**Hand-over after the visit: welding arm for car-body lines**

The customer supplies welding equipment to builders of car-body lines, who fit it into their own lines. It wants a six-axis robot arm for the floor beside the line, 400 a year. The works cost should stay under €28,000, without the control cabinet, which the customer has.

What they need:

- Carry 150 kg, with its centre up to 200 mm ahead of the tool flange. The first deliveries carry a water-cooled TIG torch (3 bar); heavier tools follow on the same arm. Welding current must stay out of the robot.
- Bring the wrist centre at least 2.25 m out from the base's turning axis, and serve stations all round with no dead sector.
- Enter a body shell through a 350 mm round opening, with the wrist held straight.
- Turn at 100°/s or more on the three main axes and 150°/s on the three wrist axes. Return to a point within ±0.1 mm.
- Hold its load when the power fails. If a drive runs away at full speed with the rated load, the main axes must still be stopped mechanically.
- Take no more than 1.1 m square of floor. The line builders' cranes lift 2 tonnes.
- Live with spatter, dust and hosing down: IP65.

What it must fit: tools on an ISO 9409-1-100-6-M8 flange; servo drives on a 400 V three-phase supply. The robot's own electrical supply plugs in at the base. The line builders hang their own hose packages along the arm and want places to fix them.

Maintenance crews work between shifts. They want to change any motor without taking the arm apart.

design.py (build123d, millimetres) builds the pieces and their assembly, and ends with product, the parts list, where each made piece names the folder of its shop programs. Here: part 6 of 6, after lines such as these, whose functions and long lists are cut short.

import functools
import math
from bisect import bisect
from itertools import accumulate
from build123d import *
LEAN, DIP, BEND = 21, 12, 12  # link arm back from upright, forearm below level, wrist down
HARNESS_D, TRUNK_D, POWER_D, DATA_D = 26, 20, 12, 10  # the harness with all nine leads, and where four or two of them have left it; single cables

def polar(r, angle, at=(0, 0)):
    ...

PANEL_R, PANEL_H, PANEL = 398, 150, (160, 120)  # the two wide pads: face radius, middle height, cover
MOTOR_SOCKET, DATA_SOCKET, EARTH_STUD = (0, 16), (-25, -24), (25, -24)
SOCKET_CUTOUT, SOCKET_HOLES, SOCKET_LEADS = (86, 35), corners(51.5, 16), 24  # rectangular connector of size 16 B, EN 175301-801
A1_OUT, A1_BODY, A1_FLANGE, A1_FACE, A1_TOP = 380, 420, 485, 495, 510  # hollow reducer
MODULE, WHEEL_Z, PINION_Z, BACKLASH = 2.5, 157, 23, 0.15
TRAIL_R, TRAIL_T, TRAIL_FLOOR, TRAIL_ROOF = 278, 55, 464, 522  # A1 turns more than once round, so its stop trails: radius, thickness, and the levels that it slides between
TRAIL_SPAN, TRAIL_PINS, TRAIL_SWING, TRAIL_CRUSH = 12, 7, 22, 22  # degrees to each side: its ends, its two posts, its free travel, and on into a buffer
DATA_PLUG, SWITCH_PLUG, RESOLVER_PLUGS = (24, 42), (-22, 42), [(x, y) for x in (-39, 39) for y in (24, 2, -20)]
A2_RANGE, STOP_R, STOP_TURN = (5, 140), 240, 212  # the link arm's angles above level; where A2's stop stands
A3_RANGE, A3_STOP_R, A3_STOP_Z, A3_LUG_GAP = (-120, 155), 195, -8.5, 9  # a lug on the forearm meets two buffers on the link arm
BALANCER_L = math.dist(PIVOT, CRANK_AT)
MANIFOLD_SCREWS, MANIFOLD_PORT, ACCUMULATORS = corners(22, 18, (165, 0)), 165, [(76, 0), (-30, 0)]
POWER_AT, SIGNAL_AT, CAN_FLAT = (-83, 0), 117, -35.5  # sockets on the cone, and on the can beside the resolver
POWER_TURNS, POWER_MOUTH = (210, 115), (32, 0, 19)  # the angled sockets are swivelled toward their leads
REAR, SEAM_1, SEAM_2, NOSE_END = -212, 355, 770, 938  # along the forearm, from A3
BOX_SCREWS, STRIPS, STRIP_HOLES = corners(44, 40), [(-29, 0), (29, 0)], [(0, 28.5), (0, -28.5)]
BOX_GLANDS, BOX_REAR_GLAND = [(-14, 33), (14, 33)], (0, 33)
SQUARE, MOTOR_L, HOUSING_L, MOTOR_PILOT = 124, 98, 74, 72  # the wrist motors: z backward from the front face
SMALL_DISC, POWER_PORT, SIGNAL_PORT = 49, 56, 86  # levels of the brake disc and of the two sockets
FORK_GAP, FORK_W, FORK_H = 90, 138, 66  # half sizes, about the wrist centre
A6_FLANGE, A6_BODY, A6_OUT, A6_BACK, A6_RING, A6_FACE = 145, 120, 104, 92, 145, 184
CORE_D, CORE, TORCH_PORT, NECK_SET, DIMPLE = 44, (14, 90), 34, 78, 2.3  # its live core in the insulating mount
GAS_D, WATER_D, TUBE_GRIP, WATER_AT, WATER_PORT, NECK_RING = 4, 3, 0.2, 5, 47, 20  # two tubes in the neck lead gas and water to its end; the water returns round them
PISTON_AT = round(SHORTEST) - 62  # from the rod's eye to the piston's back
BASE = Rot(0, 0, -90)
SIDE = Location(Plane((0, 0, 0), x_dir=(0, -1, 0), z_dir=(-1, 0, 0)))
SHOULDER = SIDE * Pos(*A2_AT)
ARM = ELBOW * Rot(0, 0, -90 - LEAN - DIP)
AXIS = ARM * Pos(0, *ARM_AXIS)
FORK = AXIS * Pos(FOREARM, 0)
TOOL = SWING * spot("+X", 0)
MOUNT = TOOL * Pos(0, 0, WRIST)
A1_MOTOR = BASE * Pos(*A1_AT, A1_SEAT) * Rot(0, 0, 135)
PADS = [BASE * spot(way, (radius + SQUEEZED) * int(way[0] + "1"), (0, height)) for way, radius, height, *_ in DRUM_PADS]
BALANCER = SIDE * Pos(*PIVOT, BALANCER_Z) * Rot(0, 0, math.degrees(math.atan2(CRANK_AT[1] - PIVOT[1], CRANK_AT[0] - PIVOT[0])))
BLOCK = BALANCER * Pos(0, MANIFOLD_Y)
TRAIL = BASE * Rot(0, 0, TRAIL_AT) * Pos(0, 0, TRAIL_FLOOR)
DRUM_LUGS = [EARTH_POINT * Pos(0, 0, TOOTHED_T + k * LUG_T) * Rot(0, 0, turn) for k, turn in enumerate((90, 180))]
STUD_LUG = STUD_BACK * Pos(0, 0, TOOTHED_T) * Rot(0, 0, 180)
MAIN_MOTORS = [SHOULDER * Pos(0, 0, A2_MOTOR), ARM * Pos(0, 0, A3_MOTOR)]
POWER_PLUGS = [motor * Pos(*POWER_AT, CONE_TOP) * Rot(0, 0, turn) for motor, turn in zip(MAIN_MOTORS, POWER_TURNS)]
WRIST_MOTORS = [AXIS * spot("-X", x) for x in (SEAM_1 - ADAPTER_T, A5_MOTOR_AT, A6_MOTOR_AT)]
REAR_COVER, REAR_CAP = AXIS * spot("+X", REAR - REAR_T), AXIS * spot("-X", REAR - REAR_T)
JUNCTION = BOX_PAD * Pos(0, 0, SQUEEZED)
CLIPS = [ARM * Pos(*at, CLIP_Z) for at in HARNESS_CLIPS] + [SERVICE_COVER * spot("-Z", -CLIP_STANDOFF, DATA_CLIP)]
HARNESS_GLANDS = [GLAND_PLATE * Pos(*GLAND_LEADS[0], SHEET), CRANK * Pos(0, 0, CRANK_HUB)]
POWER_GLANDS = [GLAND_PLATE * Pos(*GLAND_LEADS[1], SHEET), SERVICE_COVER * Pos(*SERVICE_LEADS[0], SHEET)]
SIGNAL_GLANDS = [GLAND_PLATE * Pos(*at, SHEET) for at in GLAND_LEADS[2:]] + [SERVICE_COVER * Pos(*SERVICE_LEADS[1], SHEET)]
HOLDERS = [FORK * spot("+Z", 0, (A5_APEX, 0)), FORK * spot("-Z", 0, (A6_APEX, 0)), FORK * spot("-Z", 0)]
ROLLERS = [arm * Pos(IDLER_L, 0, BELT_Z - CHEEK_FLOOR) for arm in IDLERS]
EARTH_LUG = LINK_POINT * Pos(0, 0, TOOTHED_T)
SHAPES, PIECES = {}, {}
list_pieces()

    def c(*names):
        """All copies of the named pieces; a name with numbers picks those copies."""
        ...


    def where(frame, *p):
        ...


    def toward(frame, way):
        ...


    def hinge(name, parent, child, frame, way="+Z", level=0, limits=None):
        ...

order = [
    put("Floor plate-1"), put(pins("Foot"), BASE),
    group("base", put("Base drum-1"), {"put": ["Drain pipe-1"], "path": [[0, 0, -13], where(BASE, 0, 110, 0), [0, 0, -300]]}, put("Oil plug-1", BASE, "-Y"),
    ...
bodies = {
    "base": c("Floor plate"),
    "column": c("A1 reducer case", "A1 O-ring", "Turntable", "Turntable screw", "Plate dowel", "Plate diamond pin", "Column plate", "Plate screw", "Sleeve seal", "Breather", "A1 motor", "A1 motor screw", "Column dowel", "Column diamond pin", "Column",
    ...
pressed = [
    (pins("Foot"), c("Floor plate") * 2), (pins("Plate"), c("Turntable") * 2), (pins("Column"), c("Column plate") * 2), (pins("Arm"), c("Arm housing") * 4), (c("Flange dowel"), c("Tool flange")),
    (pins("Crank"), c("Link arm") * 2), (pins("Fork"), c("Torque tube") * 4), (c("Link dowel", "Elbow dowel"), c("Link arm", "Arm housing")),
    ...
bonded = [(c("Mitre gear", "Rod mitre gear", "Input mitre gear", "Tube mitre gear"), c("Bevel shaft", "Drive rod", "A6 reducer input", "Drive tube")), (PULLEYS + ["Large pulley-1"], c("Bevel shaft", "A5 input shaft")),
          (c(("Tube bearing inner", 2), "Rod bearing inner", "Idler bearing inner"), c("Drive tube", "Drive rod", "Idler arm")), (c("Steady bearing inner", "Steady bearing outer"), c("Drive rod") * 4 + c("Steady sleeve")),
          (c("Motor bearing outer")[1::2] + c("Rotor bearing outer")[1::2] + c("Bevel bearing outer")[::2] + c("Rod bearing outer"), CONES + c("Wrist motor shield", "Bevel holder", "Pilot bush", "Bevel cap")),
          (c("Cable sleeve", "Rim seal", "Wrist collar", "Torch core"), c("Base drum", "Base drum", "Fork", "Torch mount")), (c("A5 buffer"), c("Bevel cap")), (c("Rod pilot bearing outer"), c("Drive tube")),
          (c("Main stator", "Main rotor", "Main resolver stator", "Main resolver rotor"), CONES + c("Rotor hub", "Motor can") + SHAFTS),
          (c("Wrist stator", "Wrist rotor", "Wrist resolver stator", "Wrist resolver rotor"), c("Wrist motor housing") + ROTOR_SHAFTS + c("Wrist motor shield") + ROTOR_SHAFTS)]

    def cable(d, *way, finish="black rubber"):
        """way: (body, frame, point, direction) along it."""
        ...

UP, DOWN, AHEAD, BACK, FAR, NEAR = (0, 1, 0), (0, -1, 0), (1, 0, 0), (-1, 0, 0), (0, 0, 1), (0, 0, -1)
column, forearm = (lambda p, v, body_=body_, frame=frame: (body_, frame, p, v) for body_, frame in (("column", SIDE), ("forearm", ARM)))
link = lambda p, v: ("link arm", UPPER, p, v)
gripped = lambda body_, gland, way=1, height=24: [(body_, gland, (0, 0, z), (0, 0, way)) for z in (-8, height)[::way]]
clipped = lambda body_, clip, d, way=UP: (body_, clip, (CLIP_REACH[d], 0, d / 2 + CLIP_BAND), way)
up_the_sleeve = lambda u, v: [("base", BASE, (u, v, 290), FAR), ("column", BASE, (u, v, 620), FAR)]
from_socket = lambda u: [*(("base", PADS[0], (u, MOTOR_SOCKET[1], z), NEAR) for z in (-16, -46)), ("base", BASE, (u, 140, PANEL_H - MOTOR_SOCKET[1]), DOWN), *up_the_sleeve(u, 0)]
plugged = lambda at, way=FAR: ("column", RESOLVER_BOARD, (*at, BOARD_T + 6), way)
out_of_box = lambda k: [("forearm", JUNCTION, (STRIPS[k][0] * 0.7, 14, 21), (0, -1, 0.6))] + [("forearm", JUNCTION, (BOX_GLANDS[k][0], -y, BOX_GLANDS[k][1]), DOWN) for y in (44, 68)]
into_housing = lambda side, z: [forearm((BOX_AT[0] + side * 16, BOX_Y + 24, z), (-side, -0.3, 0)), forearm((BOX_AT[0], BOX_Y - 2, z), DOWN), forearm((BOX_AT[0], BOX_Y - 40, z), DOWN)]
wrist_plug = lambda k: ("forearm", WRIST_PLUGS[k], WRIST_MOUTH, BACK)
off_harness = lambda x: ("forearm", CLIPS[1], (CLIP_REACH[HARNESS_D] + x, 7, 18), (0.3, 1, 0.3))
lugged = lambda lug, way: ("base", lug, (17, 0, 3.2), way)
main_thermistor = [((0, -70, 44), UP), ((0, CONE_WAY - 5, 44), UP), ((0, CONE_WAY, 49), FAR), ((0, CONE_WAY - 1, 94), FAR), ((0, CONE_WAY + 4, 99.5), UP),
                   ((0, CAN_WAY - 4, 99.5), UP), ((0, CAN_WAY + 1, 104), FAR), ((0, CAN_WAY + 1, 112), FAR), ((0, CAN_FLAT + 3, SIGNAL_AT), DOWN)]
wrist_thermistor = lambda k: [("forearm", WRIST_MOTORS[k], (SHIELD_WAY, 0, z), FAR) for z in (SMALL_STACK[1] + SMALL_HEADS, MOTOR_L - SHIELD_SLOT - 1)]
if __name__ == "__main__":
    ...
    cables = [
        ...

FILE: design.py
        cable(DATA_D, *(("base", PADS[0], (*DATA_SOCKET, z), NEAR) for z in (-7, -30)), ("base", BASE, (-12, 140, PANEL_H - DATA_SOCKET[1]), DOWN), *up_the_sleeve(-8, 28),  # data cable
              column((6, 750, 6), (-0.1, 0.8, 0.6)), column((-105, 845, 110), (-0.8, 0.6, 0.1)), clipped("column", CLIPS[2], DATA_D, DOWN), column((-137, 993, 82), (0.3, 0.4, -0.9)),
              column((-95, 969, 53), (0.5, -0.8, 0.4)), plugged(DATA_PLUG, NEAR)),
        cable(POWER_D, *from_socket(-SOCKET_LEADS), column((-98, 767, 46), (-0.8, 0.5, -0.1)), *gripped("column", POWER_GLANDS[0]),  # A1 power
              column((-229, 881, -102), (0, 1, 0.1)), column((-162, 938, -106), (1, -0.2, -0.3)), ("column", A1_MOTOR, (-56, 0, 246), NEAR)),
        cable(7, plugged(RESOLVER_PLUGS[1]), *gripped("column", SIGNAL_GLANDS[1]), column((-153, 870, -98), (-0.5, 0.4, -0.8)), column((-190, 878, -165), (-0.4, -0.1, -0.9)), ("column", A1_MOTOR, (58, 0, 246), NEAR)),  # A1 signal
        cable(7, plugged(SWITCH_PLUG), column((-90, 909, 78), (0, -0.9, -0.5)), *gripped("column", SIGNAL_GLANDS[0]), column((-75, 856, -100), (0.5, 0.1, -0.8)), column((-60, 860, -260), (-0.3, 1, -0.3)), ("cylinder", BLOCK, (-50, 170, -88), (-0.6, 0.8, 0)),  # pressure switch
              ("cylinder", BLOCK, (-92, 312, -36), (0.4, 0.7, 0.6)), ("cylinder", BLOCK, (ACCUMULATORS[1][0], 272, 0), DOWN)),
        cable(POWER_D, *from_socket(SOCKET_LEADS), column((-10, 790, 80), (-0.5, 0.8, 0.1)), column((-66, 876, 92), (-0.5, 0.8, 0.2)), *gripped("column", POWER_GLANDS[1]),  # A2 power
              column((-36, 934, 224), (1, 0.55, 0.1)), ("column", POWER_PLUGS[0], POWER_MOUTH, BACK)),
        cable(7, plugged(RESOLVER_PLUGS[0]), column((-134, 915, 98), (0.4, -0.7, 0.6)), *gripped("column", SIGNAL_GLANDS[2]), column((40, 850, 240), (1, -0.2, 0.1)), ("column", MAIN_MOTORS[0], (0, CAN_FLAT - 24, SIGNAL_AT), UP)),  # A2 signal
        *(cable(5, plugged(at), ("column", HARNESS_GLANDS[0], (*polar(10.5, 138 + 28 * k), -8), FAR)) for k, at in enumerate(RESOLVER_PLUGS[2:])),  # the signals of A3 to A6 join the harness at its first gland
        cable(10, *out_of_box(0), forearm((-142, 112, 226), (0.5, -1, 0.8)), ("forearm", POWER_PLUGS[1], POWER_MOUTH, BACK)),  # A3 power
        cable(6, *out_of_box(1), forearm((-124, 110, 246), (0, -1, 0.7)), forearm((-128, 20, 272), (0, -1, 0.2)), forearm((-60, -104, 290), (1, -0.3, 0.1)), ("forearm", MAIN_MOTORS[1], (0, CAN_FLAT - 24, SIGNAL_AT), UP)),  # A3 signal
        cable(7, off_harness(4), forearm((120, 52, 70), AHEAD), forearm((230, 36, 66), AHEAD), wrist_plug(0)),  # A4 power, which leaves the harness at the upper clip
        cable(5, off_harness(-4), forearm((120, 58, 90), (1, 0, 0.2)), wrist_plug(1)),  # A4 signal
        cable(7, *into_housing(1, 80), wrist_plug(2)),  # A5 power
        cable(5, *into_housing(1, 114), wrist_plug(3)),  # A5 signal
        cable(7, *into_housing(-1, 70), forearm((-160, 54, 51), (-0.3, -0.9, -0.1)), wrist_plug(4)),  # A6 power
        cable(10, *(("forearm", JUNCTION, (x, *BOX_REAR_GLAND), BACK) for x in (STRIPS[0][0], -76)), forearm((-322, 84, 84), (-0.5, -1, 0)), forearm((-342, 0, 88), DOWN),  # A6 signal
              ("forearm", REAR_CAP, (0, 0, 76), NEAR), ("forearm", REAR_CAP, (0, 0, 44), NEAR), finish="#3a2426 plastic"),
        cable(5, ("forearm", REAR_CAP, (0, 0, 46), NEAR), ("forearm", REAR_CAP, (18, 0, 12), (0.6, 0, -0.8)), ("forearm", REAR_CAP, (29, 0, -13), NEAR)),  # its cores, on to the resolver's stator
        *(cable(1.5, *((body_, motor, p, v) for p, v in main_thermistor)) for body_, motor in zip(("column", "forearm"), MAIN_MOTORS)),  # the thermistors' leads, bonded to the walls
        *(cable(1.5, *wrist_thermistor(k), ("forearm", WRIST_MOTORS[k], (SQUARE / 2 - 4, 0, SIGNAL_PORT + 1), AHEAD)) for k in (0, 1)),
        cable(1.5, *wrist_thermistor(2), ("forearm", REAR_CAP, (38, 0, -11), (-1, 0, 0.1)), ("forearm", REAR_CAP, (30, 0, -10), BACK)),
        cable(4, ("base", PADS[0], (38, MOTOR_SOCKET[1], -46), NEAR), ("base", PADS[0], (54, 26, -56), (0.6, 0.4, 0.7)), lugged(DRUM_LUGS[0], BACK), finish="green plastic"),  # earth, from the socket to the drum
        cable(4, lugged(DRUM_LUGS[1], AHEAD), ("base", PADS[0], (11, -29, -41), NEAR), ("base", PADS[0], (24, -27, -110), NEAR), ("base", PADS[0], (5, -27, -129), BACK), ("base", PADS[0], (-14, -28, -110), FAR),  # and on to the panel, with slack to open it
              ("base", PADS[0], (-13, -24, -25), FAR), lugged(STUD_LUG, BACK), finish="green plastic"),
        cable(4, ("link arm", EARTH_LUG, (17, 0, 3.2), AHEAD), link((30, -20, -115), (-0.2, 0.2, -1)), ("link arm", HARNESS_GLANDS[1], (0, 0, -8), FAR), finish="green plastic")]  # earth of the link arm: a core that leaves the harness at its gland

    piston_back = BALANCER_L - PISTON_AT
    geared = lambda follows, drive, ratio, axis, output="output": {"follows": follows, "drive": drive, "ratio": ratio, "between": [f"{axis} reducer input-1", f"{axis} reducer {output}-1"], "unit": True}
    meshed = lambda follows, drive, ratio, a, b: {"follows": follows, "drive": drive, "ratio": ratio, "between": [a, b]}
    driven = lambda joint, stator_, rotor, rated, peak, speed: {"joint": joint, "by": [stator_, rotor], "rated": rated, "peak": peak, "speed": speed, "brake": True}
    A3_NOW = 90 + LEAN + DIP

    product = {
        "name": "Six-axis welding robot",
        "yearly": 400,
        "pieces": PIECES,
        "bodies": bodies,
        "joins": [[a, b, how] for how, pairs in (("press", pressed), ("glue", bonded)) for these, those in pairs for a, b in zip(these, those, strict=True)],
        "joints": [
            hinge("A1", "base", "column", BASE, "+Z", A1_FACE, [-185, 185]),
            hinge("A1 stop", "column", "trailing stop", TRAIL, "+Z", TRAIL_T / 2, [-TRAIL_SWING, TRAIL_SWING]),
            hinge("A2", "column", "link arm", SHOULDER, "-Z", 0, [90 + LEAN - end for end in A2_RANGE[::-1]]),
            hinge("A3", "link arm", "forearm", ARM, "-Z", 0, [end - A3_NOW for end in A3_RANGE]),
            hinge("A4", "forearm", "fork", AXIS, "+X", SEAM_1 + 30, [-350, 350]),
            hinge("A5", "fork", "swing", FORK, "-Z", 0, [-125 - BEND, 125 - BEND]),
            hinge("A6", "swing", "flange", TOOL, "+Z", A6_RING, [-350, 350]),
            hinge("A1 wheel", "column", "A1 wheel", BASE, "+Z", A1_FACE), hinge("A1 rotor", "column", "A1 rotor", A1_MOTOR),
            hinge("A2 rotor", "column", "A2 rotor", MAIN_MOTORS[0], "-Z"), hinge("A3 rotor", "forearm", "A3 rotor", MAIN_MOTORS[1], "-Z"),
            hinge("A4 rotor", "forearm", "A4 rotor", AXIS, "+X", SEAM_1 - 60),
            hinge("A5 input", "fork", "A5 input", FORK, "+Z", FORK_GAP), hinge("A5 cross shaft", "fork", "A5 cross shaft", HOLDERS[0], "+Z", 70), hinge("A5 rotor", "fork", "A5 rotor", FORK, "+X", -242),
            hinge("A6 input", "swing", "A6 input", TOOL, "+Z", 98), hinge("A6 transfer shaft", "swing", "A6 transfer shaft", HOLDERS[2], "+Z", 70),
            hinge("A6 cross shaft", "fork", "A6 cross shaft", HOLDERS[1], "+Z", 70), hinge("A6 rotor", "fork", "A6 rotor", FORK, "+X", -150),
            hinge("A5 idler", "fork", "A5 idler", ROLLERS[0]), hinge("A6 idler", "fork", "A6 idler", ROLLERS[1]),
            hinge("balancer pivot", "column", "cylinder", BALANCER, "+Z", 0, [-12, 20]),
            {"name": "balancer stroke", "type": "slide", "on": "cylinder", "moves": "piston rod", "at": where(BALANCER, 220, 0, 0), "axis": toward(BALANCER, "+X"), "range": [54 - piston_back, 178 - piston_back]}],
        "stops": [{"joint": "A1 stop", "at": s * TRAIL_SWING, "between": ["Trailing stop-1", copy]} for s, copy in zip((1, -1), c("A1 buffer"))],
        "followers": [{"joint": "A1 stop", "between": ["Trailing stop-1", "Base drum-1"], "pushed": True}],
        "loops": [{"between": ["piston rod", "link arm"], "at": where(BALANCER, BALANCER_L, 0, 0), "axis": toward(SIDE, "+Z")}],
        "couples": [
            geared("A1 wheel", "A1", -37.34, "A1"), meshed("A1 rotor", "A1 wheel", -WHEEL_Z / PINION_Z, "A1 pinion-1", "A1 wheel-1"),
            geared("A2 rotor", "A2", 265, "A2"), geared("A3 rotor", "A3", 250, "A3"), geared("A4 rotor", "A4", 220, "A4"),
            geared("A5 input", "A5", 160, "A5", "case"), {"follows": "A5 cross shaft", "drive": "A5 input", "between": ["Small pulley-1", "Large pulley-1"], "belt": "A5 belt-1"},
            meshed("A5 rotor", "A5 cross shaft", 1, "Tube mitre gear-1", "Mitre gear-1"),
            geared("A6 input", "A6", 103, "A6"), meshed("A6 transfer shaft", "A6 input", -1, "Mitre gear-3", "Input mitre gear-1"),
            {"follows": "A6 cross shaft", "drive": "A6 transfer shaft", "between": ["Small pulley-2", "Large pulley-2"], "belt": "A6 belt-1"},
            meshed("A6 rotor", "A6 cross shaft", -1, "Rod mitre gear-1", "Mitre gear-2")],
        # The balancer stands at 175 bar with the link arm upright and 220 with it level, and then takes 4800 N m off A2: at most 3700 are left, either way
        "drives": [
            driven("A1", "A1 motor-1", "A1 rotor-1", 3800, 9500, 123), driven("A2", "Main stator-1", "Main rotor-1", 4200, 12000, 115), driven("A3", "Main stator-2", "Main rotor-2", 3700, 7800, 112),
            driven("A4", "Wrist stator-1", "Wrist rotor-1", 750, 1500, 179), driven("A5", "Wrist stator-2", "Wrist rotor-2", 750, 1500, 172) | {"with": "A4"},
            driven("A6", "Wrist stator-3", "Wrist rotor-3", 412, 824, 219) | {"with": "A4"}],
        "tools": [{"on": "Tool flange-1", "at": where(MOUNT, 0, 0, 0), "payload_kg": 150}],  # with its centre 240 ahead of the flange it asks 700 N m of A4 and A5

        # Supply, all from the cabinet, whose stop button and safety board cut the drives and let the brakes close:
        #   three-phase up to 400 V from six fused servo drives (A1 to A3 18 A, and 55 for a second, 350 V at full speed; A4 to A6 5 A and 10): from the motor socket by a lead each to A1 and A2, by the harness to the others
        #   24 V, 5 A for the six brakes, one output a group of three: the same cables
        #   24 V, 0.5 A, which the cabinet buffers so that the turns stay counted, and RS-485: data socket, data cable, resolver board, which makes 3.3 V and the resolvers' 7 V at 10 kHz
        #   six resolvers, six thermistors and the balancer's pressure switch: inputs of the resolver board, by their signal leads and the harness
        #   the junction box has 16 poles of 3 entries, a wire to an entry: 9 for the phases of A3, A5 and A6, 4 for their brakes, 3 bridged for the earth
        #   the signal leads meet the harness at keyed plugs above the strips, and are drawn up to these; the harness is drawn up to each side of its elbows
        #   earth: motor socket to the drum's own earth screw, and a strap on to the panel's stud, all on serrated washers and bare metal; by leads and harness to each motor, the strips and the link arm's lug
        # Welding current, argon and cooling water come from a welding set, whose hoses end at the torch's couplings: core, neck, holder and electrode are live; mount, sleeve and nozzle insulate
        "cables": cables,
        "order": order,
        "show": [
            {"move": {"A1": -35, "A2": 45, "A3": -22, "A5": 25}, "seconds": 1.4},
            {"move": {"A1": -18, "A2": 41, "A3": -15, "A4": 12, "A6": -20}, "seconds": 1.2, "steady": True},
            {"move": {"A1": 25, "A2": 25, "A3": -30, "A4": -60, "A5": -60, "A6": 90}, "seconds": 1.2},
            {"move": {"A1": 40, "A2": 62, "A3": -48, "A4": -20, "A5": 70, "A6": 170}, "seconds": 1.2},
            {"move": {"A1": 0, "A2": 0, "A3": 0, "A4": 0, "A5": 0, "A6": 0}, "seconds": 1.4}],
        "stands": False,
        "mounted": ["Floor plate-1"],
        "spec": {"grams": 1364000, "volts": 400, "ip": 65, "mates": [["Tool flange-1", "PCD 100"]],
                 "flows": [{"of": "water", "bar": 3, "in": where(MOUNT, 0, CORE_D / 2 + 15, WATER_PORT), "out": where(MOUNT, 0, -CORE_D / 2 - 15, WATER_PORT), "bore": 2}]}}
